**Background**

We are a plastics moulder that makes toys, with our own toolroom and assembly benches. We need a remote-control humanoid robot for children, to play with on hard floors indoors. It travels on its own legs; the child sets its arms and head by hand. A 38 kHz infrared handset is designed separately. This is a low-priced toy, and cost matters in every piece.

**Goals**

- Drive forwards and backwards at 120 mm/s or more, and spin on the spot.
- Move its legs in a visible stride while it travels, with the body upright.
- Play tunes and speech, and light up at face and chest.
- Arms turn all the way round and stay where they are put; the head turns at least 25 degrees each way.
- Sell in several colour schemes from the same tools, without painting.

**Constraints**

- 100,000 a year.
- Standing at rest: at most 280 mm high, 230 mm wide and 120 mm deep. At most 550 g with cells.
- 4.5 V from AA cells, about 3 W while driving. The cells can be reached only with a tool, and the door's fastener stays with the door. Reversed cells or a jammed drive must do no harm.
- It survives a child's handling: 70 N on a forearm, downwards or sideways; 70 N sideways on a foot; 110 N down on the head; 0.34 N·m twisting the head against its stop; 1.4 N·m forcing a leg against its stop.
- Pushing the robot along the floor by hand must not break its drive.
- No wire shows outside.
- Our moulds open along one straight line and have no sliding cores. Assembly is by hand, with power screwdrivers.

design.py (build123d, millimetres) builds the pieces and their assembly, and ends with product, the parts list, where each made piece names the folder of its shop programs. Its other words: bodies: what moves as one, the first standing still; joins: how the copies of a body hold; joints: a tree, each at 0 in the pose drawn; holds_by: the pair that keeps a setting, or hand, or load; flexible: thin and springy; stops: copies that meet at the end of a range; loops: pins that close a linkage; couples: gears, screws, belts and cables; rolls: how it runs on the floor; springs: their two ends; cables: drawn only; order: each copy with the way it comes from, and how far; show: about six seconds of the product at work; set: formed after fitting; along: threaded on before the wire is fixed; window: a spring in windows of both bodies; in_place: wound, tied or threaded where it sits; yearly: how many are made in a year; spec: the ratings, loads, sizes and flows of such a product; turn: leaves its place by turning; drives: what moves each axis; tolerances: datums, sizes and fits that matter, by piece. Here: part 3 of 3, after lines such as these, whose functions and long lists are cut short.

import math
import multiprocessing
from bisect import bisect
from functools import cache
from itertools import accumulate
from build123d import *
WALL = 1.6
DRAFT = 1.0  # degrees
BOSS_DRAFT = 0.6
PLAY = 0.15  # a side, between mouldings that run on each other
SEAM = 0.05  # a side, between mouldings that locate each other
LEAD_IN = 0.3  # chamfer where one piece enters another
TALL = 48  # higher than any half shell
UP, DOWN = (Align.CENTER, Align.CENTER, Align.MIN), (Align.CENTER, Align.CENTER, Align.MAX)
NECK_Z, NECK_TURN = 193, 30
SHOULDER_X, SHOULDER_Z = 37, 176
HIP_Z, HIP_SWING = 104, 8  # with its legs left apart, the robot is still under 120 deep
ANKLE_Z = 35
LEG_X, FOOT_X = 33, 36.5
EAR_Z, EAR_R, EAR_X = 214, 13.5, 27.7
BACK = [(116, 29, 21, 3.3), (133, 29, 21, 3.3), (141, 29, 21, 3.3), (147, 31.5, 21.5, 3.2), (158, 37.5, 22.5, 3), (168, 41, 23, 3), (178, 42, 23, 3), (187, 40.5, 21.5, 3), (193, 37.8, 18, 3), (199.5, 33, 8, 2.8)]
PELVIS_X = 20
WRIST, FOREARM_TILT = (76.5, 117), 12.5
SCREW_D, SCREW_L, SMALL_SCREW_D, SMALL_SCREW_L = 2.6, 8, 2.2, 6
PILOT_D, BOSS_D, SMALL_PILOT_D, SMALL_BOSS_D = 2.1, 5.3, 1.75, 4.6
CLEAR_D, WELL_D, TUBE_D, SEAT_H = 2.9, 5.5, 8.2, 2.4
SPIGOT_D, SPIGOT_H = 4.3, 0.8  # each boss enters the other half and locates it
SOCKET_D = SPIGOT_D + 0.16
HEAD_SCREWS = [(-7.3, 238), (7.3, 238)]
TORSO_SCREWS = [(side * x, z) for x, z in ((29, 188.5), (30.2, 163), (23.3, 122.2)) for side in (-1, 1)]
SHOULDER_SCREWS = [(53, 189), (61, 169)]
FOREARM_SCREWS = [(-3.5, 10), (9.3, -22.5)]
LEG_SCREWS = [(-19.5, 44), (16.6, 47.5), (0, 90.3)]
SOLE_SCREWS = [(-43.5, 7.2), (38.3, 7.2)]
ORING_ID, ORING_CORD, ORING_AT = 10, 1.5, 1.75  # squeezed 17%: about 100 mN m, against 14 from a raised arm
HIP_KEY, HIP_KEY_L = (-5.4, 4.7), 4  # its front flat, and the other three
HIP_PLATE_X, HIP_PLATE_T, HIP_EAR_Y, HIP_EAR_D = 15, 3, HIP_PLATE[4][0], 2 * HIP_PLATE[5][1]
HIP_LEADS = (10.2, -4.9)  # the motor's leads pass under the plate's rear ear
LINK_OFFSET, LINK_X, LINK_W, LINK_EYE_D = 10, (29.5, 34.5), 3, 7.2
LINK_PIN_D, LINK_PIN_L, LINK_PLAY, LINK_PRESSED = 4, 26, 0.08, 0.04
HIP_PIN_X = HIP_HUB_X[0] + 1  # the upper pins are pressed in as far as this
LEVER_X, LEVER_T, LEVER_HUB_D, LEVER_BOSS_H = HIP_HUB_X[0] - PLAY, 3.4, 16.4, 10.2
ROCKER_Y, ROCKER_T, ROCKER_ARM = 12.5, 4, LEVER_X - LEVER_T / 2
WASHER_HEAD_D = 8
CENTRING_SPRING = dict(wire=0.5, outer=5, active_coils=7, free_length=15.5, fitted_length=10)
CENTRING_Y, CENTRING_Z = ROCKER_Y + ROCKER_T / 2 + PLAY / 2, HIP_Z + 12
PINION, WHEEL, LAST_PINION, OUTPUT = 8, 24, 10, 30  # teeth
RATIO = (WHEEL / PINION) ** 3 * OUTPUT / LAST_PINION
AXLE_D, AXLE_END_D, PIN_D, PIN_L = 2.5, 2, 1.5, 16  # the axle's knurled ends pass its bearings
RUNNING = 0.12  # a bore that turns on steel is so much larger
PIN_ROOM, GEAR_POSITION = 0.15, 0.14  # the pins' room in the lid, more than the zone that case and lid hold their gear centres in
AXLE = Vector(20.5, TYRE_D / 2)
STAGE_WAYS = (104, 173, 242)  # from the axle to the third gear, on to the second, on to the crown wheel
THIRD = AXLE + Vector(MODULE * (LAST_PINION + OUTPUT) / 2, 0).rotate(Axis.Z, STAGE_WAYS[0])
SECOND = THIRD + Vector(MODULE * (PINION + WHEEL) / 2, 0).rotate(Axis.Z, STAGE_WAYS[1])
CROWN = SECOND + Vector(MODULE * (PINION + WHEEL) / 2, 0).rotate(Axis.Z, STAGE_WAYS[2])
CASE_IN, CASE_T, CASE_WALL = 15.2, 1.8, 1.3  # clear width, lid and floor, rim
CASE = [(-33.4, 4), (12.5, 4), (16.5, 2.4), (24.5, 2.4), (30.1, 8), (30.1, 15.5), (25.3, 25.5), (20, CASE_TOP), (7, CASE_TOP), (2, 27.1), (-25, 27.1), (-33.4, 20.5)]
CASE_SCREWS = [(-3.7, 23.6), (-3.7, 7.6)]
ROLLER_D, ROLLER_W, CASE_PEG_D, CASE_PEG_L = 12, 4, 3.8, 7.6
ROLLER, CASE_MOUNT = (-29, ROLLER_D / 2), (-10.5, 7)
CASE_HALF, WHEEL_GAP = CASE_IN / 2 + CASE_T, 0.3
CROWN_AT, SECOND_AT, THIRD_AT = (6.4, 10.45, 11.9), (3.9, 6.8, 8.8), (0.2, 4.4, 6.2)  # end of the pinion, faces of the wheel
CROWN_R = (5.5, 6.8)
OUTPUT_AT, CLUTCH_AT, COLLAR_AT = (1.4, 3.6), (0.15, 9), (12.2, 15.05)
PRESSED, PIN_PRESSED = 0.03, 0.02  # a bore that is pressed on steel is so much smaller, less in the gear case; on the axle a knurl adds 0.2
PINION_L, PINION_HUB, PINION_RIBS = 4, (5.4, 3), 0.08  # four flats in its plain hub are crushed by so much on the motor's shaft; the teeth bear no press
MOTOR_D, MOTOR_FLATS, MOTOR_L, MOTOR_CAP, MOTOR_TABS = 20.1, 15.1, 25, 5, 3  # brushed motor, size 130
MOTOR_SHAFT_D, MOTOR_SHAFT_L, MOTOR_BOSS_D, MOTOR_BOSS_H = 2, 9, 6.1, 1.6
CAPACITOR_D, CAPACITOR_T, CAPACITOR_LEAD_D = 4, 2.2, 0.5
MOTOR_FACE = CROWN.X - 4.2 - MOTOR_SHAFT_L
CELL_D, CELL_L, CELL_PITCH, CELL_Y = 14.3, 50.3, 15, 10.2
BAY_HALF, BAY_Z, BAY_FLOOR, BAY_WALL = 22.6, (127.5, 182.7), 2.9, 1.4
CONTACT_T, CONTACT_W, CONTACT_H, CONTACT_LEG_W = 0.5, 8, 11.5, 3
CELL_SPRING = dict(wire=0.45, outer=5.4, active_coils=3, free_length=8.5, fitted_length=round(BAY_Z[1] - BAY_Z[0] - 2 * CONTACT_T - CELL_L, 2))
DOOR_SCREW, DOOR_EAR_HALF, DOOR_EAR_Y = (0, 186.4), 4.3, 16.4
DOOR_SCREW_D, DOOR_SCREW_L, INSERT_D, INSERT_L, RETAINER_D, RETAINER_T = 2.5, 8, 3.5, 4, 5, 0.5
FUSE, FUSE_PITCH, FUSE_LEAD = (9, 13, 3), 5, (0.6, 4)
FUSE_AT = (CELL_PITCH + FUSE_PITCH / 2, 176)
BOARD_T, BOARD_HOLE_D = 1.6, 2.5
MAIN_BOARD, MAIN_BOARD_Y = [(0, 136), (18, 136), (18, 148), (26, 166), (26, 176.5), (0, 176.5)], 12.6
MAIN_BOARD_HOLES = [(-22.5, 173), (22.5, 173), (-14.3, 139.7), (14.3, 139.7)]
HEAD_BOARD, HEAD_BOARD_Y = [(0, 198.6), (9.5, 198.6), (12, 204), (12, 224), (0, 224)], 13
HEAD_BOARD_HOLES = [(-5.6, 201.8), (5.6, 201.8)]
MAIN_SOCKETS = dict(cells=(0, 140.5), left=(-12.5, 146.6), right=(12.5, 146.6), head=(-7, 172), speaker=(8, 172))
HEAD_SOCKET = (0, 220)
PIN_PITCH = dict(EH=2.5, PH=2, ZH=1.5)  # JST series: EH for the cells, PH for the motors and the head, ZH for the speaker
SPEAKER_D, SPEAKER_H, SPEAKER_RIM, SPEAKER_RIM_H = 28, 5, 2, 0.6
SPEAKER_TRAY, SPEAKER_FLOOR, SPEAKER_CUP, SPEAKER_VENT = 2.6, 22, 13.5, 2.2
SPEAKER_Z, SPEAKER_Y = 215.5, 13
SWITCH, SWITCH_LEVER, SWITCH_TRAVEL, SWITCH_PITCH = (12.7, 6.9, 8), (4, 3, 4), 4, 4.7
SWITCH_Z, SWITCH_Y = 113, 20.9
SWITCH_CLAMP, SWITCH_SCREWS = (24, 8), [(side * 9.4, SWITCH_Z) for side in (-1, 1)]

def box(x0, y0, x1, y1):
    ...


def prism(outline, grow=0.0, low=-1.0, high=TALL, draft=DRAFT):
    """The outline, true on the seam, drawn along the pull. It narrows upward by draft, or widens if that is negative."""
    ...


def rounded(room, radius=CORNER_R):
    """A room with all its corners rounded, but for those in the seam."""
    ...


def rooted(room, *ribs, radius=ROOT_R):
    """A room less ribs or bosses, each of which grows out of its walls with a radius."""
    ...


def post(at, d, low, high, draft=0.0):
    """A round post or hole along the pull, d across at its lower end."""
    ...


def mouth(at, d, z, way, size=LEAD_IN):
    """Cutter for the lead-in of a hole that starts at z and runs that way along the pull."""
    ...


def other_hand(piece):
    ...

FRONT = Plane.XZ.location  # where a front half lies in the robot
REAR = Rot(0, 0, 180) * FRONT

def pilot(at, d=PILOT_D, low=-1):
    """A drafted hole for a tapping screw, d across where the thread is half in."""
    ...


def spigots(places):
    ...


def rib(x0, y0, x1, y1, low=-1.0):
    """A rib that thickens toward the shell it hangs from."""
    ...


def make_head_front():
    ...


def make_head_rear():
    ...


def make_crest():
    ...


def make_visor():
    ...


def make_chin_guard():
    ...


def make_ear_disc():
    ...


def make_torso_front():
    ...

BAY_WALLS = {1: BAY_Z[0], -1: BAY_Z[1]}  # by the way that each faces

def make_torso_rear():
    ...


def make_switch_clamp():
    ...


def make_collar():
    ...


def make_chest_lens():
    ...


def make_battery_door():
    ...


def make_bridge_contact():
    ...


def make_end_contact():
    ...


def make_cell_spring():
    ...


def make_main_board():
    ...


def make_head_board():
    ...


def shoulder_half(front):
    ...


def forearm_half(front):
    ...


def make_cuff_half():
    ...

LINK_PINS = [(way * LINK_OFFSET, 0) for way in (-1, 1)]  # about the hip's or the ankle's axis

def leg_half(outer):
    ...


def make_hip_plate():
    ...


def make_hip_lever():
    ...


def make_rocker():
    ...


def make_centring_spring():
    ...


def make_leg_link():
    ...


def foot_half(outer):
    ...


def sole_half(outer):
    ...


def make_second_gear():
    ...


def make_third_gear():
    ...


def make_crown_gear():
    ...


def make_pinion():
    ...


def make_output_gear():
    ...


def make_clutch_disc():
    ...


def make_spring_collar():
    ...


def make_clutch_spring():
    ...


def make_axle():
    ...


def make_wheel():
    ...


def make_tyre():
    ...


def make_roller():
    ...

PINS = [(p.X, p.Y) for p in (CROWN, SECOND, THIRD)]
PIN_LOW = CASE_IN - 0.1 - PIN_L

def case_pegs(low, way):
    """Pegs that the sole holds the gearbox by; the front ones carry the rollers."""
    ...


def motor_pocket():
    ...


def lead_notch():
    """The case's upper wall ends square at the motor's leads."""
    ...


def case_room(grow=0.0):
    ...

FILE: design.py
def make_gear_case():
    gears = (case_room() & prism(box(MOTOR_FACE + 1.35, 0, 35, 35), draft=BOSS_DRAFT)).cut(*(post(at, BOSS_D, -1, TALL, -BOSS_DRAFT) for at in CASE_SCREWS)).solids().sort_by(SortBy.VOLUME)[-1]
    stop = rib(MOTOR_FACE - MOTOR_L - 6, CROWN.Y - 4, MOTOR_FACE - MOTOR_L - 0.3, CROWN.Y + 4, low=CASE_IN - 4)
    with BuildPart() as case:
        add(prism(CASE, low=0, high=CASE_IN + CASE_T, draft=0.5))
        add([rounded(gears, CASE_WALL / 2), rooted(rounded(motor_pocket(), CASE_WALL / 2), stop)], mode=Mode.SUBTRACT)
        add([pilot(at) & case_room() for at in CASE_SCREWS] + [lead_notch()], mode=Mode.SUBTRACT)
        add(prism(box(MOTOR_FACE - 1, CROWN.Y - MOTOR_BOSS_D / 2, MOTOR_FACE + 2.5, CROWN.Y + MOTOR_BOSS_D / 2), 0.15, high=(CASE_IN + MOTOR_BOSS_D) / 2 + SEAM, draft=0.5), mode=Mode.SUBTRACT)
        add(spigots(CASE_SCREWS) + case_pegs(CASE_IN + CASE_T, 1))
        pin_bosses = [post(at, 4.2, CROWN_AT[2] + PLAY, CASE_IN + 0.5, -DRAFT) for at in PINS]
        backing = prism(box(CROWN.X - CROWN_R[1], CROWN.Y - 0.6, CROWN.X - 1.3, CROWN.Y + 0.6), low=CROWN_AT[2] + SEAM, high=CASE_IN + 0.5, draft=-BOSS_DRAFT)  # backs the crown wheel at its mesh
        thrust_ribs = [prism(box(x - 0.6, y + 1.3, x + 0.6, y + 3.8), low=heights[2] + PLAY, high=CASE_IN + 0.5, draft=-BOSS_DRAFT) for (x, y), heights in zip(PINS[1:], (SECOND_AT, THIRD_AT))]  # on the far side of the pins
        add([*pin_bosses, backing, *thrust_ribs])
        fillet(case.edges(Select.NEW).group_by(Axis.Z)[-1], CASE_T / 4)
        add([post(at, PIN_D - PIN_PRESSED, 0, PIN_LOW + PIN_L) + mouth(at, PIN_D - PIN_PRESSED, CROWN_AT[2] + PLAY, 1) for at in PINS] + [post((AXLE.X, AXLE.Y), AXLE_D + RUNNING, 0, TALL)], mode=Mode.SUBTRACT)
    return case.part

def make_case_lid():
    with BuildPart() as lid:
        add(prism(CASE, low=-CASE_T, high=0, draft=-0.5))
        add([post(at, 4.2, -0.5, heights[0] - PLAY, DRAFT) for at, heights in zip(PINS, (CROWN_AT, SECOND_AT))])
        add(case_pegs(-CASE_T - CASE_PEG_L, -1))
        add([post(at, PIN_D + PIN_ROOM, PIN_LOW - 0.1, TALL, -BOSS_DRAFT) for at in PINS] + [post((AXLE.X, AXLE.Y), AXLE_D + RUNNING, -5, 5)], mode=Mode.SUBTRACT)
        add([mouth(at, PIN_D + PIN_ROOM + 0.04, z, -1, size) for at, z, size in zip(PINS, (CROWN_AT[0] - PLAY, SECOND_AT[0] - PLAY, 0), (0.4, 0.4, LEAD_IN))], mode=Mode.SUBTRACT)
        add([post(at, CLEAR_D, -5, 5) for at in CASE_SCREWS] + [post(at, SOCKET_D, -SPIGOT_H - 0.05, 1) for at in CASE_SCREWS], mode=Mode.SUBTRACT)
    return lid.part


# Left and right. A half that is drawn for one limb is mirrored for the other.

@cache
def make_left_shoulder_front():
    return shoulder_half(True)


@cache
def make_right_shoulder_rear():
    return shoulder_half(False)


@cache
def make_left_forearm_front():
    return forearm_half(True)


@cache
def make_right_forearm_rear():
    return forearm_half(False)


@cache
def make_left_leg_outer():
    return leg_half(True)


@cache
def make_right_leg_inner():
    return leg_half(False)


@cache
def make_left_foot_outer():
    return foot_half(True)


@cache
def make_right_foot_inner():
    return foot_half(False)


@cache
def make_left_sole_outer():
    return sole_half(True)


@cache
def make_right_sole_inner():
    return sole_half(False)


def make_right_shoulder_front():
    return other_hand(make_left_shoulder_front())


def make_left_shoulder_rear():
    return other_hand(make_right_shoulder_rear())


def make_right_forearm_front():
    return other_hand(make_left_forearm_front())


def make_left_forearm_rear():
    return other_hand(make_right_forearm_rear())


def make_right_leg_outer():
    return other_hand(make_left_leg_outer())


def make_left_leg_inner():
    return other_hand(make_right_leg_inner())


def make_right_foot_outer():
    return other_hand(make_left_foot_outer())


def make_left_foot_inner():
    return other_hand(make_right_foot_inner())


def make_right_sole_outer():
    return other_hand(make_left_sole_outer())


def make_left_sole_inner():
    return other_hand(make_right_sole_inner())


# Bought parts

def tapping_screw(d, length, head_d, head_h):
    with BuildPart() as screw:
        with BuildSketch(Plane.XZ):
            Polygon((0, -length), (0.1 * d, -length), (d / 2, 0.8 * d - length), (d / 2, 0), (head_d / 2, 0), (head_d / 2, 0.58 * head_h), (0.34 * head_d, head_h), (0, head_h), align=None)
        revolve(axis=Axis.Z)
        with Locations((0, 0, head_h)):  # cross recess
            Box(d, 0.25 * d, head_h, mode=Mode.SUBTRACT)
            Box(0.25 * d, d, head_h, mode=Mode.SUBTRACT)
    return screw.part


def make_screw():
    return tapping_screw(SCREW_D, SCREW_L, 4.9, 2.16)


def make_board_screw():
    return tapping_screw(SMALL_SCREW_D, SMALL_SCREW_L, 4.2, 1.83)


def make_rocker_screw():
    with BuildPart() as screw:
        add(make_screw())
        Cylinder(WASHER_HEAD_D / 2, 0.6, align=UP)
    return screw.part


def make_door_screw():
    with BuildPart() as screw:
        with BuildSketch(Plane.XZ):
            Polygon((0, -DOOR_SCREW_L), (DOOR_SCREW_D / 2 - 0.3, -DOOR_SCREW_L), (DOOR_SCREW_D / 2, 0.3 - DOOR_SCREW_L), (DOOR_SCREW_D / 2, 0), (2.5, 0), (2.5, 0.9), (1.45, 2.1), (0, 2.1), align=None)
        revolve(axis=Axis.Z)
        with Locations((0, 0, 2.1)):  # cross recess
            Box(2.5, 0.6, 2, mode=Mode.SUBTRACT)
            Box(0.6, 2.5, 2, mode=Mode.SUBTRACT)
    return screw.part


def on_door_screw(d, length):
    with BuildPart() as ring:
        Cylinder(d / 2, length, align=DOWN)
        Cylinder(DOOR_SCREW_D / 2, length, align=DOWN, mode=Mode.SUBTRACT)
    return ring.part


def make_door_insert():
    return on_door_screw(INSERT_D, INSERT_L)


def make_screw_retainer():
    return on_door_screw(RETAINER_D, RETAINER_T)


def dowel(d, length):
    with BuildPart() as pin:
        Cylinder(d / 2, length, align=UP)
        chamfer(pin.edges().filter_by(GeomType.CIRCLE), d / 10)
    return pin.part


def make_gear_pin():
    return dowel(PIN_D, PIN_L)


def make_link_pin():
    return dowel(LINK_PIN_D, LINK_PIN_L)


def make_battery_fuse():
    width, height, thick = FUSE
    with BuildPart() as fuse:
        Box(width, thick, height, align=DOWN)
        fillet(fuse.edges().filter_by(Axis.Y), 1.5)
        with Locations((-FUSE_PITCH / 2, 0), (FUSE_PITCH / 2, 0)):
            Cylinder(FUSE_LEAD[0] / 2, FUSE_LEAD[1], align=UP)
    return fuse.part


def make_friction_ring():
    with BuildPart() as ring:
        Torus((ORING_ID + ORING_CORD) / 2, ORING_CORD / 2)
    return ring.part


def make_cell():
    with BuildPart() as cell:
        Cylinder(CELL_D / 2, CELL_L - 1.2, align=UP)
        chamfer(cell.edges().filter_by(GeomType.CIRCLE), 0.4)
        Cylinder(2.55, CELL_L, align=UP)
    return cell.part


def make_motor():
    with BuildPart() as motor:
        for top, length, less in ((0, MOTOR_L - MOTOR_CAP, 0), (MOTOR_CAP - MOTOR_L, MOTOR_CAP, 1)):  # can and end cap
            with BuildSketch(Plane.XY.offset(top)):
                Circle((MOTOR_D - less) / 2)
                Rectangle(MOTOR_D + 1, MOTOR_FLATS - less, mode=Mode.INTERSECT)
            extrude(amount=-length)
        fillet(motor.faces().sort_by(Axis.Z)[-1].edges(), 0.9)
        Cylinder(MOTOR_BOSS_D / 2, MOTOR_BOSS_H, align=UP)
        Cylinder(MOTOR_SHAFT_D / 2 + 0.02, 2 * MOTOR_BOSS_H + 2, mode=Mode.SUBTRACT)
        with Locations((0, 0, -MOTOR_L)):
            Cylinder(MOTOR_BOSS_D / 2, MOTOR_TABS / 2, align=DOWN)  # rear bearing
            with Locations((-MOTOR_D * 0.33, 0), (MOTOR_D * 0.33, 0)):
                Box(0.4, 2, MOTOR_TABS, align=DOWN)  # terminals
    return motor.part


def make_motor_shaft():
    with BuildPart() as shaft:
        with Locations((0, 0, MOTOR_SHAFT_L)):
            Cylinder(MOTOR_SHAFT_D / 2, MOTOR_SHAFT_L + MOTOR_BOSS_H + 0.9, align=DOWN)
        chamfer(shaft.edges().group_by(Axis.Z)[-1], 0.2)
    return shaft.part


def make_motor_capacitor():
    with BuildPart() as capacitor:
        with Locations((0, 0, 0.6)):
            Cylinder(CAPACITOR_D / 2, CAPACITOR_T, align=DOWN)
        fillet(capacitor.edges().filter_by(GeomType.CIRCLE), 0.3)
        Cylinder(CAPACITOR_LEAD_D / 2, 2 * MOTOR_D * 0.33 - 0.4, rotation=(0, 90, 0))  # its leads, out to the terminals
    return capacitor.part


def make_speaker_basket():
    a, b, g = SPEAKER_D / 2 - SPEAKER_RIM - 0.8, SPEAKER_FLOOR / 2, -SPEAKER_RIM_H
    with BuildPart() as basket:
        with BuildSketch(Plane.XZ):
            Polygon((0, -SPEAKER_TRAY), (b, -SPEAKER_TRAY), (a, g), (SPEAKER_D / 2, g), (SPEAKER_D / 2, g - 0.5), (a + 0.5, g - 0.5), (b + 0.4, -SPEAKER_TRAY - 0.5), (0, -SPEAKER_TRAY - 0.5), align=None)
        revolve(axis=Axis.Z)
        with PolarLocations((SPEAKER_CUP + SPEAKER_FLOOR) / 4, 6):
            Cylinder(SPEAKER_VENT / 2, 20, mode=Mode.SUBTRACT)
        with Locations((0, 0, -SPEAKER_H)):
            Cylinder(SPEAKER_CUP / 2, SPEAKER_H - SPEAKER_TRAY, align=UP)  # the magnet in its cup
        fillet(basket.edges().group_by(Axis.Z)[0], 0.5)
    return basket.part


def make_speaker_cone():
    a, g, c, low = SPEAKER_D / 2 - SPEAKER_RIM, -SPEAKER_RIM_H, SPEAKER_CUP * 0.36, 0.6 - SPEAKER_TRAY
    line = [(a - 0.02, g), (a - 2.8, g), (c, low), (c / 2, low + 0.19 * c), (0, low + 0.25 * c)]
    with BuildPart() as cone:
        with BuildSketch(Plane.XZ):
            Polygon(*line, *((r, z + 0.25) for r, z in line[::-1]), align=None)
        revolve(axis=Axis.Z)
    return cone.part


def make_speaker_gasket():
    with BuildPart() as gasket:
        Cylinder(SPEAKER_D / 2, SPEAKER_RIM_H, align=DOWN)
        Cylinder(SPEAKER_D / 2 - SPEAKER_RIM, SPEAKER_RIM_H, align=DOWN, mode=Mode.SUBTRACT)
    return gasket.part


def make_speaker_terminals():
    with BuildPart() as terminals:
        with Locations((0, -(SPEAKER_FLOOR + SPEAKER_CUP) / 4, -SPEAKER_TRAY - 0.5)):
            Box(5.1, 3.6, 0.6, align=DOWN)
            with Locations((-1.35, 0, -0.6), (1.35, 0, -0.6)):
                Cylinder(1.1, 0.2, align=DOWN)  # solder
    return terminals.part


def make_switch_body():
    with BuildPart() as body:
        length, width, height = SWITCH
        Box(length - 0.4, width - 0.4, height, align=UP)  # base
        with Locations((0, 0, height)):
            Box(length, width, height - 0.8, align=DOWN)  # steel frame folded round it
            Box(SWITCH_LEVER[0] + SWITCH_TRAVEL + 0.2, SWITCH_LEVER[1] + 0.2, 2, mode=Mode.SUBTRACT)
        with Locations(*[(k * SWITCH_PITCH, 0, -1.2) for k in (-1, 0, 1)]):
            Box(1.2, 0.4, 4)
    return body.part


def make_switch_lever():
    with BuildPart() as lever:
        with Locations((-SWITCH_TRAVEL / 2, 0, SWITCH[2] - 0.95)):
            Box(*SWITCH_LEVER[:2], SWITCH_LEVER[2] + 0.95, align=UP)
    return lever.part


# Where the pieces lie. The robot's left is +x.

SIDES = {"left": 1, "right": -1}


def sideways(x, way):
    """The frame of a half whose seam lies at x and whose pull is way along x."""
    return Pos(x, 0, 0) * Rot(0, 0, 90 - 90 * way) * Plane.YZ.location


def forearm_frame(face, side):
    hand = side if face is FRONT else -side
    return face * Pos(hand * WRIST[0], WRIST[1]) * Rot(0, 0, hand * FOREARM_TILT)


def seated(frame, places, hand=1, height=SEAT_H):
    return [frame * Pos(hand * x, y, height) for x, y in places]


def gearbox(side):
    return sideways(side * FOOT_X - CASE_IN / 2, 1)


def motor_frame(side):
    return gearbox(side) * Plane.YZ.offset(MOTOR_FACE).shift_origin((MOTOR_FACE, CROWN.Y, CASE_IN / 2)).location


def meshed(turn, count, way, other):
    """How a gear of other teeth stands when the pinion that drives it is turned so, and lies that way from it."""
    return way + 180 / other - (turn - way - 180) * count / other


CROWN_TURN = 180 / WHEEL
SECOND_TURN = meshed(CROWN_TURN, PINION, STAGE_WAYS[2], WHEEL)
THIRD_TURN = meshed(SECOND_TURN, PINION, STAGE_WAYS[1], WHEEL)
OUTPUT_TURN = meshed(THIRD_TURN, LAST_PINION, STAGE_WAYS[0], OUTPUT)


def on_pin(at, turn=0.0, height=0.0):
    return [gearbox(side) * Pos(*tuple(at)[:2], height) * Rot(0, 0, turn) for side in SIDES.values()]


def beside_case(y, z, gap):
    return [sideways(side * FOOT_X + way * (CASE_HALF + gap), way) * Pos(way * y, z) for side in SIDES.values() for way in (1, -1)]


def contact_frame(x, way):
    return Plane((x, BAY_FLOOR, BAY_WALLS[way]), x_dir=(way, 0, 0), z_dir=(0, 0, way)).location


BAY_ENDS = BAY_Z[0] + CONTACT_T, BAY_Z[1] - CONTACT_T
SPRING_L = CELL_SPRING["fitted_length"]
CELL_PLACES = [Pos(k * CELL_PITCH, CELL_Y, BAY_ENDS[k == 0]) * Rot(180 * (k == 0), 0, 0) for k in (-1, 0, 1)]  # at the minus ends
SPEAKER_PLACE, SWITCH_PLACE = REAR * Pos(0, SPEAKER_Z, SPEAKER_Y), REAR * Pos(0, SWITCH_Z, SWITCH_Y - SWITCH[2])
MAIN_BOARD_PLACE, HEAD_BOARD_PLACE = REAR * Pos(0, 0, -MAIN_BOARD_Y), REAR * Pos(0, 0, -HEAD_BOARD_Y)
CLAMP_PLACE = SWITCH_PLACE * Rot(0, 180, 0)
BOARD_SCREW_PLACES = seated(MAIN_BOARD_PLACE, MAIN_BOARD_HOLES, 1, BOARD_T) + seated(HEAD_BOARD_PLACE, HEAD_BOARD_HOLES, 1, BOARD_T) + seated(CLAMP_PLACE, [(x, 0) for x, _ in SWITCH_SCREWS], 1, WALL)
SCREW_PLACES = {
    "head": seated(REAR, HEAD_SCREWS),
    "torso": seated(REAR, TORSO_SCREWS),
    **{f"{name} {group}": places for name, s in SIDES.items() for group, places in {
        "shoulder": seated(REAR, SHOULDER_SCREWS, -s),
        "forearm": seated(forearm_frame(REAR, s), FOREARM_SCREWS, -s),
        "leg": seated(sideways(s * LEG_X, -s), LEG_SCREWS, -s),
        "hip": seated(sideways(s * (LEVER_X - HIP_KEY_L), s), [(0, HIP_Z)]),
        "sole": seated(sideways(s * FOOT_X, -s), SOLE_SCREWS, -s),
        "case": seated(sideways(s * FOOT_X, -1), CASE_SCREWS, -1, CASE_HALF)}.items()},
}
SCREWS = {group: [f"Screw-{end - k}" for k in range(len(places))][::-1] for (group, places), end in zip(SCREW_PLACES.items(), accumulate(map(len, SCREW_PLACES.values())))}


def started(make):
    """Starts a piece that is slow to build in a process of its own, where the system can fork. Calling the result gives the piece."""
    if "fork" not in multiprocessing.get_all_start_methods() or multiprocessing.current_process().daemon:
        return make
    here, there = multiprocessing.Pipe()
    with there:
        multiprocessing.get_context("fork").Process(target=lambda: there.send(make()), daemon=True).start()
    return here.recv


if __name__ == "__main__":
    torso_front, torso_rear, chest_lens, door, head_front, head_rear = map(started, (make_torso_front, make_torso_rear, make_chest_lens, make_battery_door, make_head_front, make_head_rear))
    screw, board_screw, ear_disc, ring, cuff, cell, cell_spring = make_screw(), make_board_screw(), make_ear_disc(), make_friction_ring(), make_cuff_half(), make_cell(), make_cell_spring()
    bridge, end_contact, hip_plate, hip_lever, link, link_pin = make_bridge_contact(), make_end_contact(), make_hip_plate(), make_hip_lever(), make_leg_link(), make_link_pin()
    case, lid, motor, shaft, capacitor, pinion, pin = make_gear_case(), make_case_lid(), make_motor(), make_motor_shaft(), make_motor_capacitor(), make_pinion(), make_gear_pin()
    crown, second, third, output, disc = make_crown_gear(), make_second_gear(), make_third_gear(), make_output_gear(), make_clutch_disc()
    clutch_spring, collar, axle, wheel, tyre, roller = make_clutch_spring(), make_spring_collar(), make_axle(), make_wheel(), make_tyre(), make_roller()
    assembly = Compound(children=[
        FRONT * make_collar(),  # Collar-1
        REAR * Pos(*DOOR_SCREW, DOOR_EAR_Y + WALL) * make_door_screw(),  # Door screw-1
        REAR * Pos(*DOOR_SCREW, DOOR_EAR_Y) * make_screw_retainer(),  # Screw retainer-1
        REAR * Pos(*DOOR_SCREW, DOOR_EAR_Y - RETAINER_T) * make_door_insert(),  # Door insert-1
        MAIN_BOARD_PLACE * make_main_board(),  # Main board-1
        SWITCH_PLACE * make_switch_body(),  # Power switch-1
        SWITCH_PLACE * make_switch_lever(),  # Power switch lever-1
        CLAMP_PLACE * make_switch_clamp(),  # Switch clamp-1
        Pos(FUSE_AT[0], BAY_FLOOR - WALL - FUSE[2] / 2, FUSE_AT[1]) * make_battery_fuse(),  # Battery fuse-1
        contact_frame(-CELL_PITCH, 1) * end_contact,  # End contact-1
        contact_frame(CELL_PITCH, -1) * end_contact,  # End contact-2
        contact_frame(-CELL_PITCH / 2, -1) * bridge,  # Bridge contact-1
        contact_frame(CELL_PITCH / 2, 1) * bridge,  # Bridge contact-2
        *[place * cell_spring for place in CELL_PLACES],  # Cell spring
        *[place * Pos(0, 0, SPRING_L) * cell for place in CELL_PLACES],  # Cell
        Location() * make_crest(),  # Crest-1
        FRONT * make_visor(),  # Visor-1
        FRONT * make_chin_guard(),  # Chin guard-1
        *[sideways(s * EAR_X, s) * Pos(0, EAR_Z) * ear_disc for s in SIDES.values()],  # Ear disc
        HEAD_BOARD_PLACE * make_head_board(),  # Head board-1
        SPEAKER_PLACE * make_speaker_basket(),  # Speaker basket-1
        SPEAKER_PLACE * make_speaker_cone(),  # Speaker cone-1
        SPEAKER_PLACE * make_speaker_gasket(),  # Speaker gasket-1
        SPEAKER_PLACE * make_speaker_terminals(),  # Speaker terminals-1
        *[sideways(s * (SHOULDER_X - ORING_AT), s) * Pos(0, SHOULDER_Z) * ring for s in SIDES.values()],  # Friction ring
        Pos(0, 0, NECK_Z - ORING_AT) * ring,  # Friction ring-3
        FRONT * make_left_shoulder_front(),  # Left shoulder front-1
        REAR * make_left_shoulder_rear(),  # Left shoulder rear-1
        FRONT * make_right_shoulder_front(),  # Right shoulder front-1
        REAR * make_right_shoulder_rear(),  # Right shoulder rear-1
        forearm_frame(FRONT, 1) * make_left_forearm_front(),  # Left forearm front-1
        forearm_frame(REAR, 1) * make_left_forearm_rear(),  # Left forearm rear-1
        forearm_frame(FRONT, -1) * make_right_forearm_front(),  # Right forearm front-1
        forearm_frame(REAR, -1) * make_right_forearm_rear(),  # Right forearm rear-1
        *[forearm_frame(face, s) * cuff for s in SIDES.values() for face in (FRONT, REAR)],  # Cuff half
        FRONT * Pos(0, HIP_Z, ROCKER_Y) * make_rocker(),  # Rocker-1
        REAR * Pos(0, HIP_Z, ROCKER_T / 2 + PLAY - ROCKER_Y) * make_rocker_screw(),  # Rocker screw-1
        FRONT * Pos(-CENTRING_SPRING["fitted_length"] / 2, CENTRING_Z, CENTRING_Y) * Rot(0, 90, 0) * make_centring_spring(),  # Centring spring-1
        *[sideways(s * HIP_PLATE_X, s) * Pos(0, HIP_Z) * hip_plate for s in SIDES.values()],  # Hip plate
        *[sideways(s * LEVER_X, -s) * Pos(0, HIP_Z) * Rot(0, 0, 90 - 90 * s) * hip_lever for s in SIDES.values()],  # Hip lever
        *[sideways(s * sum(LINK_X) / 2, s) * Pos(s * y, HIP_Z) * link for s in SIDES.values() for y, _ in LINK_PINS],  # Leg link
        *[sideways(s * x, s) * Pos(s * y, z) * link_pin for s in SIDES.values() for x, z in ((HIP_PIN_X, HIP_Z), (FOOT_X - LINK_PIN_L / 2, ANKLE_Z)) for y, _ in LINK_PINS],  # Link pin
        sideways(LEG_X, 1) * make_left_leg_outer(),  # Left leg outer-1
        sideways(LEG_X, -1) * make_left_leg_inner(),  # Left leg inner-1
        sideways(-LEG_X, -1) * make_right_leg_outer(),  # Right leg outer-1
        sideways(-LEG_X, 1) * make_right_leg_inner(),  # Right leg inner-1
        sideways(FOOT_X, 1) * make_left_foot_outer(),  # Left foot outer-1
        sideways(FOOT_X, -1) * make_left_foot_inner(),  # Left foot inner-1
        sideways(-FOOT_X, -1) * make_right_foot_outer(),  # Right foot outer-1
        sideways(-FOOT_X, 1) * make_right_foot_inner(),  # Right foot inner-1
        sideways(FOOT_X, 1) * make_left_sole_outer(),  # Left sole outer-1
        sideways(FOOT_X, -1) * make_left_sole_inner(),  # Left sole inner-1
        sideways(-FOOT_X, -1) * make_right_sole_outer(),  # Right sole outer-1
        sideways(-FOOT_X, 1) * make_right_sole_inner(),  # Right sole inner-1
        *[gearbox(s) * case for s in SIDES.values()],  # Gear case
        *[gearbox(s) * lid for s in SIDES.values()],  # Case lid
        *[motor_frame(s) * motor for s in SIDES.values()],  # Motor
        *[motor_frame(s) * shaft for s in SIDES.values()],  # Motor shaft
        *[motor_frame(s) * Pos(0, 0, 0.4 - MOTOR_L - MOTOR_TABS) * capacitor for s in SIDES.values()],  # Motor capacitor
        *[motor_frame(s) * Pos(0, 0, MOTOR_SHAFT_L - PINION_L) * pinion for s in SIDES.values()],  # Pinion
        *[place * pin for s in SIDES.values() for place in seated(gearbox(s), PINS, 1, PIN_LOW)],  # Gear pin
        *[place * crown for place in on_pin(CROWN, CROWN_TURN)],  # Crown gear
        *[place * second for place in on_pin(SECOND, SECOND_TURN)],  # Second gear
        *[place * third for place in on_pin(THIRD, THIRD_TURN)],  # Third gear
        *[place * output for place in on_pin(AXLE, OUTPUT_TURN)],  # Output gear
        *[place * disc for place in on_pin(AXLE, OUTPUT_TURN)],  # Clutch disc
        *[place * clutch_spring for place in on_pin(AXLE, 0, OUTPUT_AT[1])],  # Clutch spring
        *[place * collar for place in on_pin(AXLE, 0, COLLAR_AT[0])],  # Spring collar
        *[place * axle for place in on_pin(AXLE, 0, CASE_IN / 2)],  # Axle
        *[place * wheel for place in beside_case(AXLE.X, AXLE.Y, WHEEL_GAP)],  # Wheel
        *[place * tyre for place in beside_case(AXLE.X, AXLE.Y, WHEEL_GAP)],  # Tyre
        *[place * roller for place in beside_case(*ROLLER, ROLLER_W / 2 + 0.25)],  # Roller
        FRONT * torso_front(),  # Torso front-1
        REAR * torso_rear(),  # Torso rear-1
        FRONT * chest_lens(),  # Chest lens-1
        REAR * door(),  # Battery door-1
        FRONT * head_front(),  # Head front-1
        REAR * head_rear(),  # Head rear-1
        *[place * screw for places in SCREW_PLACES.values() for place in places],  # Screw
        *[place * board_screw for place in BOARD_SCREW_PLACES],  # Board screw
    ])


RED, ORANGE, FROSTED = "#cc1a22 plastic", "#f08c14 plastic", "#dcd8d4 plastic"
X, Y, Z = [1, 0, 0], [0, 1, 0], [0, 0, 1]
AHEAD, BEHIND = [0, -1, 0], Y
SPEAKER = [f"Speaker {part}-1" for part in ("basket", "cone", "gasket", "terminals")]


def made(material, finish, *names):
    return {name: {"folder": name.lower().replace(" ", "_"), "material": material, "finish": finish} for name in names}


def put(copies, way=None, travel=40):
    step = {"put": [copies] if isinstance(copies, str) else copies}
    return {**step, "from": way, "travel": travel} if way else step


def limb(name):
    """Bodies, joins, joints, couples and steps of assembly of the arm and the leg on one side."""
    s, title = SIDES[name], name.title()
    n = 1 if s > 0 else 2
    own, one, two = (lambda piece: f"{title} {piece}-1"), (lambda piece: f"{piece}-{n}"), (lambda piece: [f"{piece}-{2 * n - 1}", f"{piece}-{2 * n}"])
    screws, pins = (lambda group: SCREWS[f"{name} {group}"]), [f"Gear pin-{3 * n - k}" for k in (2, 1, 0)]
    outward, inward, lid_side, x = [s, 0, 0], [-s, 0, 0], [-1, 0, 0], s * FOOT_X
    arm, leg, foot, wheel, rotor = (f"{name} {body}" for body in ("arm", "leg", "foot", "wheel", "motor"))
    links = [(f"{name} {where} link", copy, y) for where, copy, (y, _) in zip(("front", "rear"), two("Leg link"), LINK_PINS)]
    hip_pins, ankle_pins = ([f"Link pin-{4 * n - k}" for k in ks] for ks in ((3, 2), (1, 0)))
    gears = [(f"{name} {gear.lower()}", one(gear), at) for gear, at in (("Third gear", THIRD), ("Second gear", SECOND), ("Crown gear", CROWN))]
    rollers = [(f"{name} roller {k + 1}", copy) for k, copy in enumerate(two("Roller"))]
    hinge = lambda joint, on, moves, at, axis=X, **more: {"name": joint, "type": "hinge", "on": on, "moves": moves, "at": at, "axis": axis, **more}
    train = [(wheel, one("Output gear")), *((body, copy) for body, copy, _ in gears), (rotor, one("Pinion"))]
    ratios = (-OUTPUT / LAST_PINION, -WHEEL / PINION, -WHEEL / PINION, WHEEL / PINION)
    swing = [-HIP_SWING, HIP_SWING]
    return {
        "bodies": {
            arm: [own("shoulder front"), own("shoulder rear"), own("forearm front"), own("forearm rear"), *two("Cuff half"), one("Friction ring"), *screws("shoulder"), *screws("forearm")],
            leg: [own("leg outer"), own("leg inner"), one("Hip lever"), *screws("leg"), *screws("hip")],
            foot: [own("foot outer"), own("foot inner"), own("sole outer"), own("sole inner"), one("Gear case"), one("Case lid"), one("Motor"), one("Motor capacitor"), *pins, *ankle_pins, *screws("sole"), *screws("case")],
            # The output gear turns with the axle until the clutch slips
            wheel: [one("Axle"), one("Output gear"), one("Clutch disc"), one("Clutch spring"), one("Spring collar"), *two("Wheel"), *two("Tyre")],
            rotor: [one("Motor shaft"), one("Pinion")],
            **{body: [copy] for body, copy, *_ in links + gears + rollers}},
        "joins": [
            *([cuff, own(f"forearm {half}"), "glue"] for cuff, half in zip(two("Cuff half"), ("front", "rear"))),
            *([copy, one("Axle"), "press"] for copy in (one("Clutch disc"), one("Spring collar"), *two("Wheel"))),
            *([tyre, rim, "press"] for tyre, rim in zip(two("Tyre"), two("Wheel"))),  # stretched on
            *([pin, one("Gear case"), "press"] for pin in pins), *([pin, one("Hip plate"), "press"] for pin in hip_pins),
            [one("Pinion"), one("Motor shaft"), "press"], [one("Motor capacitor"), one("Motor"), "solder"]],
        "joints": [
            hinge(f"{name} shoulder", "torso", arm, [s * SHOULDER_X, 0, SHOULDER_Z], holds_by=[one("Friction ring"), "Torso front-1"]),
            hinge(f"{name} hip", "torso", leg, [s * PELVIS_X, 0, HIP_Z], range=swing, holds_by="load"),  # the driven feet swing it, and the rocker's spring brings it back
            hinge(f"{name} ankle", leg, foot, [x, 0, ANKLE_Z], range=swing),
            *(hinge(link, "torso", link, [s * sum(LINK_X) / 2, y, HIP_Z], range=swing) for link, _, y in links),
            hinge(wheel, foot, wheel, [x, AXLE.X, AXLE.Y]),
            *(hinge(body, foot, body, [x, at.X, at.Y]) for body, _, at in gears),
            hinge(rotor, foot, rotor, [x, MOTOR_FACE, CROWN.Y], Y),
            *(hinge(body, foot, body, [x + way * (CASE_HALF + ROLLER_W / 2), *ROLLER]) for (body, _), way in zip(rollers, (1, -1)))],
        "stops": [{"joint": f"{name} hip", "at": at, "between": [own("leg inner"), hip_pins[0]]} for at in swing],
        "loops": [
            *({"between": [link, foot], "at": [s * sum(LINK_X) / 2, y, ANKLE_Z], "axis": X} for link, _, y in links),
            {"between": [leg, "rocker"], "type": "slot", "at": [s * ROCKER_ARM, -ROCKER_Y, HIP_Z], "axis": X, "along": [-s * ROCKER_Y, -ROCKER_ARM, 0]}],  # a ball that rides forward and inward in the fork
        "couples": [{"follows": b, "drive": a, "ratio": ratio, "between": [follower, driver]} for (a, driver), (b, follower), ratio in zip(train, train[1:], ratios)],
        # 0.7 mN m at 10,500 rpm through 81:1 at 60%; the clutch limits the peak
        "drives": [{"joint": wheel, "by": [one("Motor"), one("Motor shaft")], "rated": round(0.0007 * RATIO * 0.6, 3), "peak": 0.06, "speed": round(10500 * 6 / RATIO), "brake": False}],
        "wheels": [*([wheel, tyre] for tyre in two("Tyre")), *map(list, rollers)],
        "order": [
            {"group": arm, "steps": [
                put(own("shoulder front")), put(own("shoulder rear"), BEHIND), put(screws("shoulder"), BEHIND),
                put(own("forearm front"), AHEAD), put(own("forearm rear"), BEHIND), put(screws("forearm"), BEHIND),
                put(two("Cuff half")[0], AHEAD), put(two("Cuff half")[1], BEHIND), {"put": [one("Friction ring")], "in_place": "opened"}]},  # stretched over the flange
            {"group": rotor, "steps": [put([one("Motor"), one("Motor shaft")]), put(one("Pinion"), BEHIND, 10), put(one("Motor capacitor"), AHEAD, 10)]},
            {"group": f"{name} axle", "steps": [put(one("Axle")), put(one("Clutch disc"), lid_side), put(one("Output gear"), X), put(one("Clutch spring"), X), put(one("Spring collar"), X)]},
            *({"group": rim, "steps": [put(rim), put(tyre, [-way, 0, 0], 10)]} for rim, tyre, way in zip(two("Wheel"), two("Tyre"), (1, -1))),
            {"group": f"{name} gearbox", "steps": [
                put(one("Gear case")), put(pins, lid_side), put(one("Crown gear"), lid_side), put(f"@{rotor}", lid_side), put(one("Second gear"), lid_side), put(one("Third gear"), lid_side),
                put(f"@{name} axle", lid_side), put(one("Case lid"), lid_side), put(screws("case"), lid_side),
                *(put(copy, [way, 0, 0], 15) for piece, mark in (("Wheel", "@"), ("Roller", "")) for copy, way in zip((mark + c for c in two(piece)), (1, -1)))]},
            {"group": f"{name} hip", "steps": [put(one("Hip plate")), put(hip_pins, outward, 15)]},
            {"group": leg, "steps": [
                put(own("sole outer")), put(own("foot outer"), inward), put(f"@{name} gearbox", inward, 50), put(ankle_pins, inward), put(two("Leg link"), inward, 50),
                put(own("foot inner"), inward), put(own("sole inner"), inward), put(screws("sole"), inward),
                put(own("leg inner"), inward), put(f"@{name} hip", inward, 40), put(one("Hip lever"), inward, 20), put(screws("hip"), outward, 30),
                put(own("leg outer"), outward), put(screws("leg"), inward)]}],
    }


LEFT, RIGHT = limb("left"), limb("right")


def socket_pin(place, at, count, k, series="PH"):
    """Pin k of a socket on a board."""
    return tuple((place * Pos(at[0] + PIN_PITCH[series] * (k - (count - 1) / 2), at[1], BOARD_T)).position)


def lead(colour, *runs, d=1.0):
    """A stranded wire through runs of (body, points)."""
    points = [(body, Vector(p)) for body, *way in runs for p in way]
    ways = [((p - points[max(k - 1, 0)][1]).normalized() if k else Vector()) + ((points[k + 1][1] - p).normalized() if k < len(points) - 1 else Vector()) for k, (_, p) in enumerate(points)]
    return {"d": d, "finish": f"{colour} plastic", "through": [[body, [round(v, 2) for v in p], [round(v, 3) for v in way.normalized()]] for (body, p), way in zip(points, ways)]}


def motor_lead(name, k):
    s, up = SIDES[name], 0.6 - 1.2 * k
    start, x = socket_pin(MAIN_BOARD_PLACE, MAIN_SOCKETS[name], 2, k if s > 0 else 1 - k), s * (FOOT_X + up)
    tab = (s * FOOT_X, MOTOR_FACE - MOTOR_L - MOTOR_TABS + 0.5, CROWN.Y + MOTOR_D * 0.33 * (1 - 2 * k))
    last = [(x, -31.8, 26.1), tab] if k == 0 else [(x - 3 * s, -31.5, 26), (x - 3.4 * s, -36.5, 20), (x - 2.8 * s, -37.3, 13), tab]
    y, z = HIP_LEADS[0] + 1.2 * up, HIP_Z + HIP_LEADS[1]
    return lead(("red", "black")[k],
                ("torso", start, (start[0], -5.5, start[2] - 0.3), (start[0], -2.6, start[2] - 4), (s * (10.5 + up), -4.2, 133), (s * (8.5 + up), -4, 124), (s * (8.3 + up), 0.5, 117), (s * (8.3 + up), 6.8, 111), (s * (8.3 + up), 10.2, 104.5), (s * (9.6 + up / 2), y + 0.3, z + 1.3 + up / 2), (s * 13.5, y, z), (s * PELVIS_X, y, z)),
                (f"{name} leg", (s * 23.5, y - 0.4, z), (s * 27, y - 2.4, z - 2.2), (s * (29.5 + up), 6.3, 91), (s * (32 + up), 4, 82), (s * (35 + up), 1, 68), (x, -1.5, 48)),
                (f"{name} foot", (x, -1.5, 37), (x, -3.5, 31), (x, -9, 28.7), (x, -24, 28.5), *last))


def head_lead(k):
    start, end, x = socket_pin(MAIN_BOARD_PLACE, MAIN_SOCKETS["head"], 4, k), socket_pin(HEAD_BOARD_PLACE, HEAD_SOCKET, 4, k), 1.65 - 1.1 * k
    return lead(("red", "black", "yellow", "blue")[k],
                ("torso", start, (start[0], -6.5, start[2] + 0.5), (start[0] / 2 + x / 2, -4.6, 177.5), (x, -3.8, 183.5), (x, -1.7, 187.5)),
                ("head", (x, -1, 196), (x * 1.5, -3, 208), (end[0], -3.5, 216.5), (end[0], -7.5, end[2]), end), d=0.9)


def speaker_lead(k):
    start, x = socket_pin(MAIN_BOARD_PLACE, MAIN_SOCKETS["speaker"], 2, k, "ZH"), 0.55 - 1.1 * k
    pad = (2.45 * x, SPEAKER_Y - SPEAKER_TRAY - 1.3, SPEAKER_Z - (SPEAKER_FLOOR + SPEAKER_CUP) / 4)
    return lead("white", ("torso", start, (start[0], -6.5, start[2] + 0.5), (start[0] / 2 + x / 2, -3.2, 177.5), (x, -2.6, 183.8), (x, -0.4, 187.5)), ("head", (x, 1, 196), (2 * x, 3.5, 203), pad), d=0.9)


def supply_leads():
    """From the fuse to the switch, and two leads to the board. These lie in a loop of 100 beside the bay, so that the back can lie open while they are plugged in."""
    fused, minus = (FUSE_AT[0] + FUSE_PITCH / 2, BAY_FLOOR - WALL - FUSE[2] / 2, FUSE_AT[1] + FUSE_LEAD[1]), (-CELL_PITCH, BAY_FLOOR - 3, BAY_Z[0] + 2.5)
    middle, on = ((x, SWITCH_Y - SWITCH[2] - 3.2, SWITCH_Z) for x in (0, -SWITCH_PITCH))
    a, b = (socket_pin(MAIN_BOARD_PLACE, MAIN_SOCKETS["cells"], 2, k, "EH") for k in (0, 1))
    return [lead("red", ("torso", fused, (23.2, -2, 180), (25, -3, 175), (25, -3, 160), (24, -3.5, 142), (18, -6.5, 134), (8, -7.3, 130), (2.5, -5, 125), (1, 0, 118), (0, 5.5, 114), middle), d=1.2),
            lead("red", ("torso", on, (-4.5, 5.5, 114), (-3.5, 0, 118), (-3, -5, 125), (-8, -7.3, 130.5), (-17, -7, 135), (-22, -6.5, 144), (-22.5, -6, 160), (-18, -5, 166), (-13, -4, 162), (-6, -2.5, 154), (a[0], -1, 146), (a[0], -4.5, a[2] + 0.3), a), d=1.2),
            lead("black", ("torso", minus, (-21, -1, 130), (-25, -2.2, 135), (-25.3, -2.5, 152), (-24, -2, 169), (-19, -1.5, 173.5), (-14, -1, 169), (-11.5, -0.5, 158), (-6, -0.5, 149), (b[0] - 0.8, -1, 144.5), (b[0], -4.5, b[2] + 0.2), b), d=1.2)]


product = {
    "name": "Remote-control toy robot S-09 with wheels in its feet",
    "yearly": 100000,
    "pieces": {
        **made("ABS", RED, "Torso front", "Torso rear", "Battery door", "Head front", "Head rear"),
        **made("ABS", RED, *(f"{side} {half}" for side in ("Left", "Right") for half in ("shoulder front", "shoulder rear", "forearm front", "forearm rear", "leg outer", "foot outer", "foot inner"))),
        **made("PC", RED, "Left leg inner", "Right leg inner"),  # for the strength of the hip pegs

        **made("ABS", ORANGE, "Crest", "Chin guard", "Collar", "Cuff half", *(f"{side} sole {half}" for side in ("Left", "Right") for half in ("outer", "inner"))),
        **made("PC", FROSTED, "Visor", "Chest lens"),
        **made("ABS", "black plastic", "Ear disc", "Wheel"),
        **made("ABS", "#e8e2c8 plastic", "Gear case", "Case lid", "Switch clamp"),
        **made("acetal (POM)", "white plastic", "Hip lever", "Leg link", "Pinion", "Second gear", "Output gear", "Spring collar", "Roller"),
        **made("acetal (POM)", RED, "Hip plate"),
        **made("PA6", "#f0e6c0 plastic", "Rocker", "Crown gear", "Third gear", "Clutch disc"),
        **made("TPE", "black rubber", "Tyre"),
        **made("cold-heading steel C10C", "nickel", "Axle"),
        **{name: {**piece, "set": True} for name, piece in made("steel DC01", "nickel", "Bridge contact", "End contact").items()},
        **made("spring steel", "nickel", "Cell spring"),
        **made("spring steel", "blackened steel", "Centring spring"),
        **made("stainless steel 304", "stainless steel", "Clutch spring"),
        **made("FR4", "green", "Main board", "Head board"),
        "Screw": {"bought": f"TAPPING {SCREW_D}x{SCREW_L}"},
        "Board screw": {"bought": f"TAPPING {SMALL_SCREW_D}x{SMALL_SCREW_L}"},
        "Rocker screw": {"bought": f"tapping screw {SCREW_D} x {SCREW_L} with a washer head of {WASHER_HEAD_D}", "material": "zinc steel", "finish": "zinc steel", "grams": 0.7,
                         "threads": [{"male": True, "d": SCREW_D, "pitch": -1, "from": [0, 0, 0], "to": [0, 0, -SCREW_L]}]},
        "Door screw": {"bought": f"ISO7045 M{DOOR_SCREW_D}x{DOOR_SCREW_L}"},
        "Door insert": {"bought": f"INSERT M{DOOR_SCREW_D}x{INSERT_L}"},
        "Screw retainer": {"bought": f"retaining washer M{DOOR_SCREW_D}, {RETAINER_D} x {RETAINER_T}, nylon", "material": "nylon", "finish": "white plastic", "grams": 0.01,  # has no thread: it grips the screw's, and keeps it in the door
                           "threads": [{"male": False, "d": DOOR_SCREW_D, "pitch": 0.45, "from": [0, 0, 0], "to": [0, 0, -RETAINER_T]}]},
        "Gear pin": {"bought": f"ISO2338 {PIN_D}x{PIN_L}"},
        "Link pin": {"bought": f"ISO2338 {LINK_PIN_D}x{LINK_PIN_L}", "finish": "blackened steel"},
        "Battery fuse": {"bought": "resettable PTC fuse, radial, 1.35 A hold, 2.7 A trip, 16 V", "material": "epoxy", "finish": "#d8b84a plastic", "grams": 0.5},
        "Friction ring": {"bought": f"ORING {ORING_ID}x{ORING_CORD}"},
        "Cell": {"bought": "CELL AA", "grams": 23},
        "Motor": {"bought": "small brushed DC motor 130, 3.7 V, 13000 rpm", "material": "steel", "finish": "zinc steel", "grams": 16.6},
        "Motor shaft": {"bought": "small brushed DC motor 130, 3.7 V, 13000 rpm", "material": "steel", "finish": "steel", "grams": 0.27},
        "Motor capacitor": {"bought": "ceramic disc capacitor 100 nF 50 V", "material": "ceramic", "finish": "#c88a3c plastic", "grams": 0.15},
        "Power switch": {"bought": "slide switch SPDT, 12.7 x 6.9, 4 mm travel, lever 4", "material": "zinc steel", "finish": "zinc steel", "grams": 1.54},
        "Power switch lever": {"bought": "slide switch SPDT, 12.7 x 6.9, 4 mm travel, lever 4", "material": "pom", "finish": "black plastic", "grams": 0.3},
        "Speaker basket": {"bought": "small loudspeaker 28 x 5, 8 ohm, 0.5 W", "material": "zinc steel", "finish": "zinc steel", "grams": 5.2},
        "Speaker cone": {"bought": "small loudspeaker 28 x 5, 8 ohm, 0.5 W", "material": "paper or polyester film", "finish": "black", "grams": 0.16, "flexible": True},
        "Speaker gasket": {"bought": "small loudspeaker 28 x 5, 8 ohm, 0.5 W", "material": "grey board", "finish": "grey", "grams": 0.08},
        "Speaker terminals": {"bought": "small loudspeaker 28 x 5, 8 ohm, 0.5 W", "material": "epoxy board with solder pads", "finish": "green", "grams": 0.03},
    },
    "bodies": {
        "torso": ["Torso front-1"],
        "head": ["Head front-1", "Head rear-1", "Crest-1", "Visor-1", "Chin guard-1", "Ear disc-1", "Ear disc-2", "Head board-1", "Board screw-5", "Board screw-6", "Friction ring-3", *SPEAKER, *SCREWS["head"]],
        "rocker": ["Rocker-1"],
        "switch lever": ["Power switch lever-1"],
        **LEFT["bodies"], **RIGHT["bodies"],
    },
    "joins": [
        *([trim, "Head front-1", "glue"] for trim in ("Visor-1", "Chin guard-1", "Ear disc-1", "Ear disc-2", "Crest-1")), ["Crest-1", "Head rear-1", "glue"],
        ["Speaker gasket-1", "Head rear-1", "glue"],
        *([trim, "Torso front-1", "glue"] for trim in ("Collar-1", "Chest lens-1")),
        ["Battery fuse-1", "End contact-2", "solder"], ["Battery fuse-1", "Torso rear-1", "glue"],
        ["Door insert-1", "Torso rear-1", "press"],  # knurled, and melted in
        *([f"{kind} contact-{k}", "Torso rear-1", "stake"] for kind in ("End", "Bridge") for k in (1, 2)),  # its legs are bent over
        *([f"Cell spring-{k + 1}", plate, "solder"] for k, plate in enumerate(("End contact-1", "Bridge contact-1", "Bridge contact-2"))),
        *LEFT["joins"], *RIGHT["joins"],
    ],
    "joints": [
        {"name": "neck", "type": "hinge", "on": "torso", "moves": "head", "at": [0, 0, NECK_Z], "axis": Z, "range": [-NECK_TURN, NECK_TURN], "holds_by": ["Friction ring-3", "Torso front-1"]},
        *LEFT["joints"], *RIGHT["joints"],
        {"name": "rocker", "type": "hinge", "on": "torso", "moves": "rocker", "at": [0, -ROCKER_Y, HIP_Z], "axis": Y},
        {"name": "power", "type": "slide", "on": "torso", "moves": "switch lever", "at": [0, SWITCH_Y, SWITCH_Z], "axis": [-1, 0, 0], "range": [0, SWITCH_TRAVEL]},
    ],
    "stops": [*({"joint": "neck", "at": at, "between": ["Head front-1", "Torso front-1"]} for at in (-NECK_TURN, NECK_TURN)), *LEFT["stops"], *RIGHT["stops"]],
    "loops": LEFT["loops"] + RIGHT["loops"],
    "couples": LEFT["couples"] + RIGHT["couples"],
    "springs": [{"copy": "Centring spring-1", "window": True, **{end: [body, [way * CENTRING_SPRING["fitted_length"] / 2, -CENTRING_Y, CENTRING_Z]] for end, body, way in (("from", "torso", -1), ("to", "rocker", 1))}}],
    "tolerances": {piece: {"features": [{"at": [round(v, 2) for v in (*at, z)], "position": GEAR_POSITION, **size}
                                        for places, z, size in ((PINS, pins_z, {}), ([(AXLE.X, AXLE.Y)], axle_z, {}), (CASE_SCREWS, -SPIGOT_H / 2, {"d": register_d})) for at in places]}
                   for piece, pins_z, axle_z, register_d in (("Gear case", CASE_IN - 1, CASE_IN + 1, SPIGOT_D), ("Case lid", PIN_LOW + 0.2, -1, SOCKET_D))},
    "drives": LEFT["drives"] + RIGHT["drives"],
    "rolls": {"along": AHEAD, "wheels": LEFT["wheels"] + RIGHT["wheels"]},
    # One rail: three AA cells, 4.5 V, 0.7 A running and 2.2 A at most as both motors start. It passes the resettable fuse on the
    # plus contact (1.35 A), the power switch (3 A), socket J1 and two transistors against reversed cells. The switch is the stop: it cuts both drives.
    # Left motor: bridge Q3 to Q6, fuse F1, socket J2, two leads past the left hip plate. Right motor: Q7 to Q10, F2 and J3, likewise.
    # F1 and F2 hold 0.5 A and trip at 1 A: a motor takes 0.35 A running and 1.1 A jammed.
    # Tired cells may not trip them, so U1 also reads each motor's current on a shunt, R1 and R2, and cuts a drive that stays jammed.
    # Infrared receiver and visor lamps on the head board: controller U1, socket J4, four leads through the neck.
    # Speaker: voice chip U2, socket J5, two leads through the neck. The chest lamps are on the main board. No brakes or encoders.
    "cables": [*supply_leads(), *(motor_lead(name, k) for name in SIDES for k in (0, 1)), *map(head_lead, range(4)), *map(speaker_lead, (0, 1))],
    # Each motor's plug goes through the thigh's window before the hip plate is put on, and the head's leads lie in the split neck; the steps leave the leads out
    "order": [
        *LEFT["order"], *RIGHT["order"],
        {"group": "back of the head", "steps": [put("Head rear-1"), put(SPEAKER, AHEAD)]},
        {"group": "head", "steps": [
            put("Head front-1"), put("Visor-1", BEHIND), put("Chin guard-1", AHEAD), put("Head board-1", BEHIND), put(["Board screw-5", "Board screw-6"], BEHIND),
            put("@back of the head", BEHIND), put(SCREWS["head"], BEHIND), put("Ear disc-1", X, 10), put("Ear disc-2", [-1, 0, 0], 10), put("Crest-1", Z),
            {"put": ["Friction ring-3"], "in_place": "opened"}]},  # stretched over the flange
        *({"group": plate, "steps": [put(plate), put(f"Cell spring-{k + 1}", [0, 0, (-1) ** k], 10)]} for k, plate in enumerate(("End contact-1", "Bridge contact-1", "Bridge contact-2"))),
        {"group": "back", "steps": [
            put("Torso rear-1"), put("Door insert-1", BEHIND, 15), put(["Power switch-1", "Power switch lever-1"], AHEAD), put("Switch clamp-1", AHEAD), put(["Board screw-7", "Board screw-8"], AHEAD),
            *(put(plate, BEHIND) for plate in ("@End contact-1", "@Bridge contact-1", "@Bridge contact-2", "End contact-2")), put("Battery fuse-1", [0, 0, -1], 10)]},
        put("Torso front-1"), put("Chest lens-1", BEHIND), put("Collar-1", AHEAD), put("Main board-1", BEHIND), put([f"Board screw-{k}" for k in range(1, 5)], BEHIND),
        put("Centring spring-1", BEHIND), put("Rocker-1", BEHIND), put("Rocker screw-1", BEHIND),
        *(put(f"@{group}", BEHIND, 70) for group in ("head", "left arm", "right arm", "left leg", "right leg", "back")),
        put(SCREWS["torso"], BEHIND), put([f"Cell-{k}" for k in (1, 2, 3)], BEHIND), put("Screw retainer-1", BEHIND, 15),
        {"put": ["Battery door-1"], "turn": {"at": [0, BACK[0][2], BAY_Z[0] - BAY_WALL], "axis": X, "angle": -12}, "path": [[0, 0.6, 3], [0, 25, 0]]},
        put("Door screw-1", BEHIND),  # the screw and its retainer are fitted to the door beforehand
    ],
    "show": [
        {"light": True, "seconds": 0.4},
        {"move": {"roll": 45, "left hip": HIP_SWING, "left shoulder": 25, "right shoulder": -25}, "seconds": 0.8},
        {"move": {"roll": 110, "left hip": -HIP_SWING, "left shoulder": -25, "right shoulder": 25}, "seconds": 0.9},
        {"move": {"roll": 175, "left hip": HIP_SWING, "left shoulder": 25, "right shoulder": -25}, "seconds": 0.9},
        {"move": {"roll": 210, "left hip": 0, "left shoulder": -90, "right shoulder": -90, "neck": 30}, "seconds": 1},
        {"move": {"left shoulder": -150, "right shoulder": -45, "neck": -30}, "seconds": 0.9},
        {"move": {"roll": 0, "left shoulder": 0, "right shoulder": 0, "neck": 0}, "seconds": 1.6},
    ],
    "spec": {
        "grams": 520, "size": [None, None, 250], "volts": 4.5, "watts": 3, "use": "toy",
        # What a child does to a toy: a pull on an arm or a leg, a lean on the head, a twist against a stop
        "loads": [{"on": "Left forearm front-1", "newtons": 70, "way": [0, 0, -1]}, {"on": "Crest-1", "newtons": 110, "way": [0, 0, -1]},
                  {"on": "Right forearm front-1", "newtons": 70, "way": [-1, 0, 0]}, {"on": "Left sole outer-1", "newtons": 70, "way": X},
                  {"joint": "neck", "newton_metres": 0.34}, {"joint": "left hip", "newton_metres": 1.4}]},
}
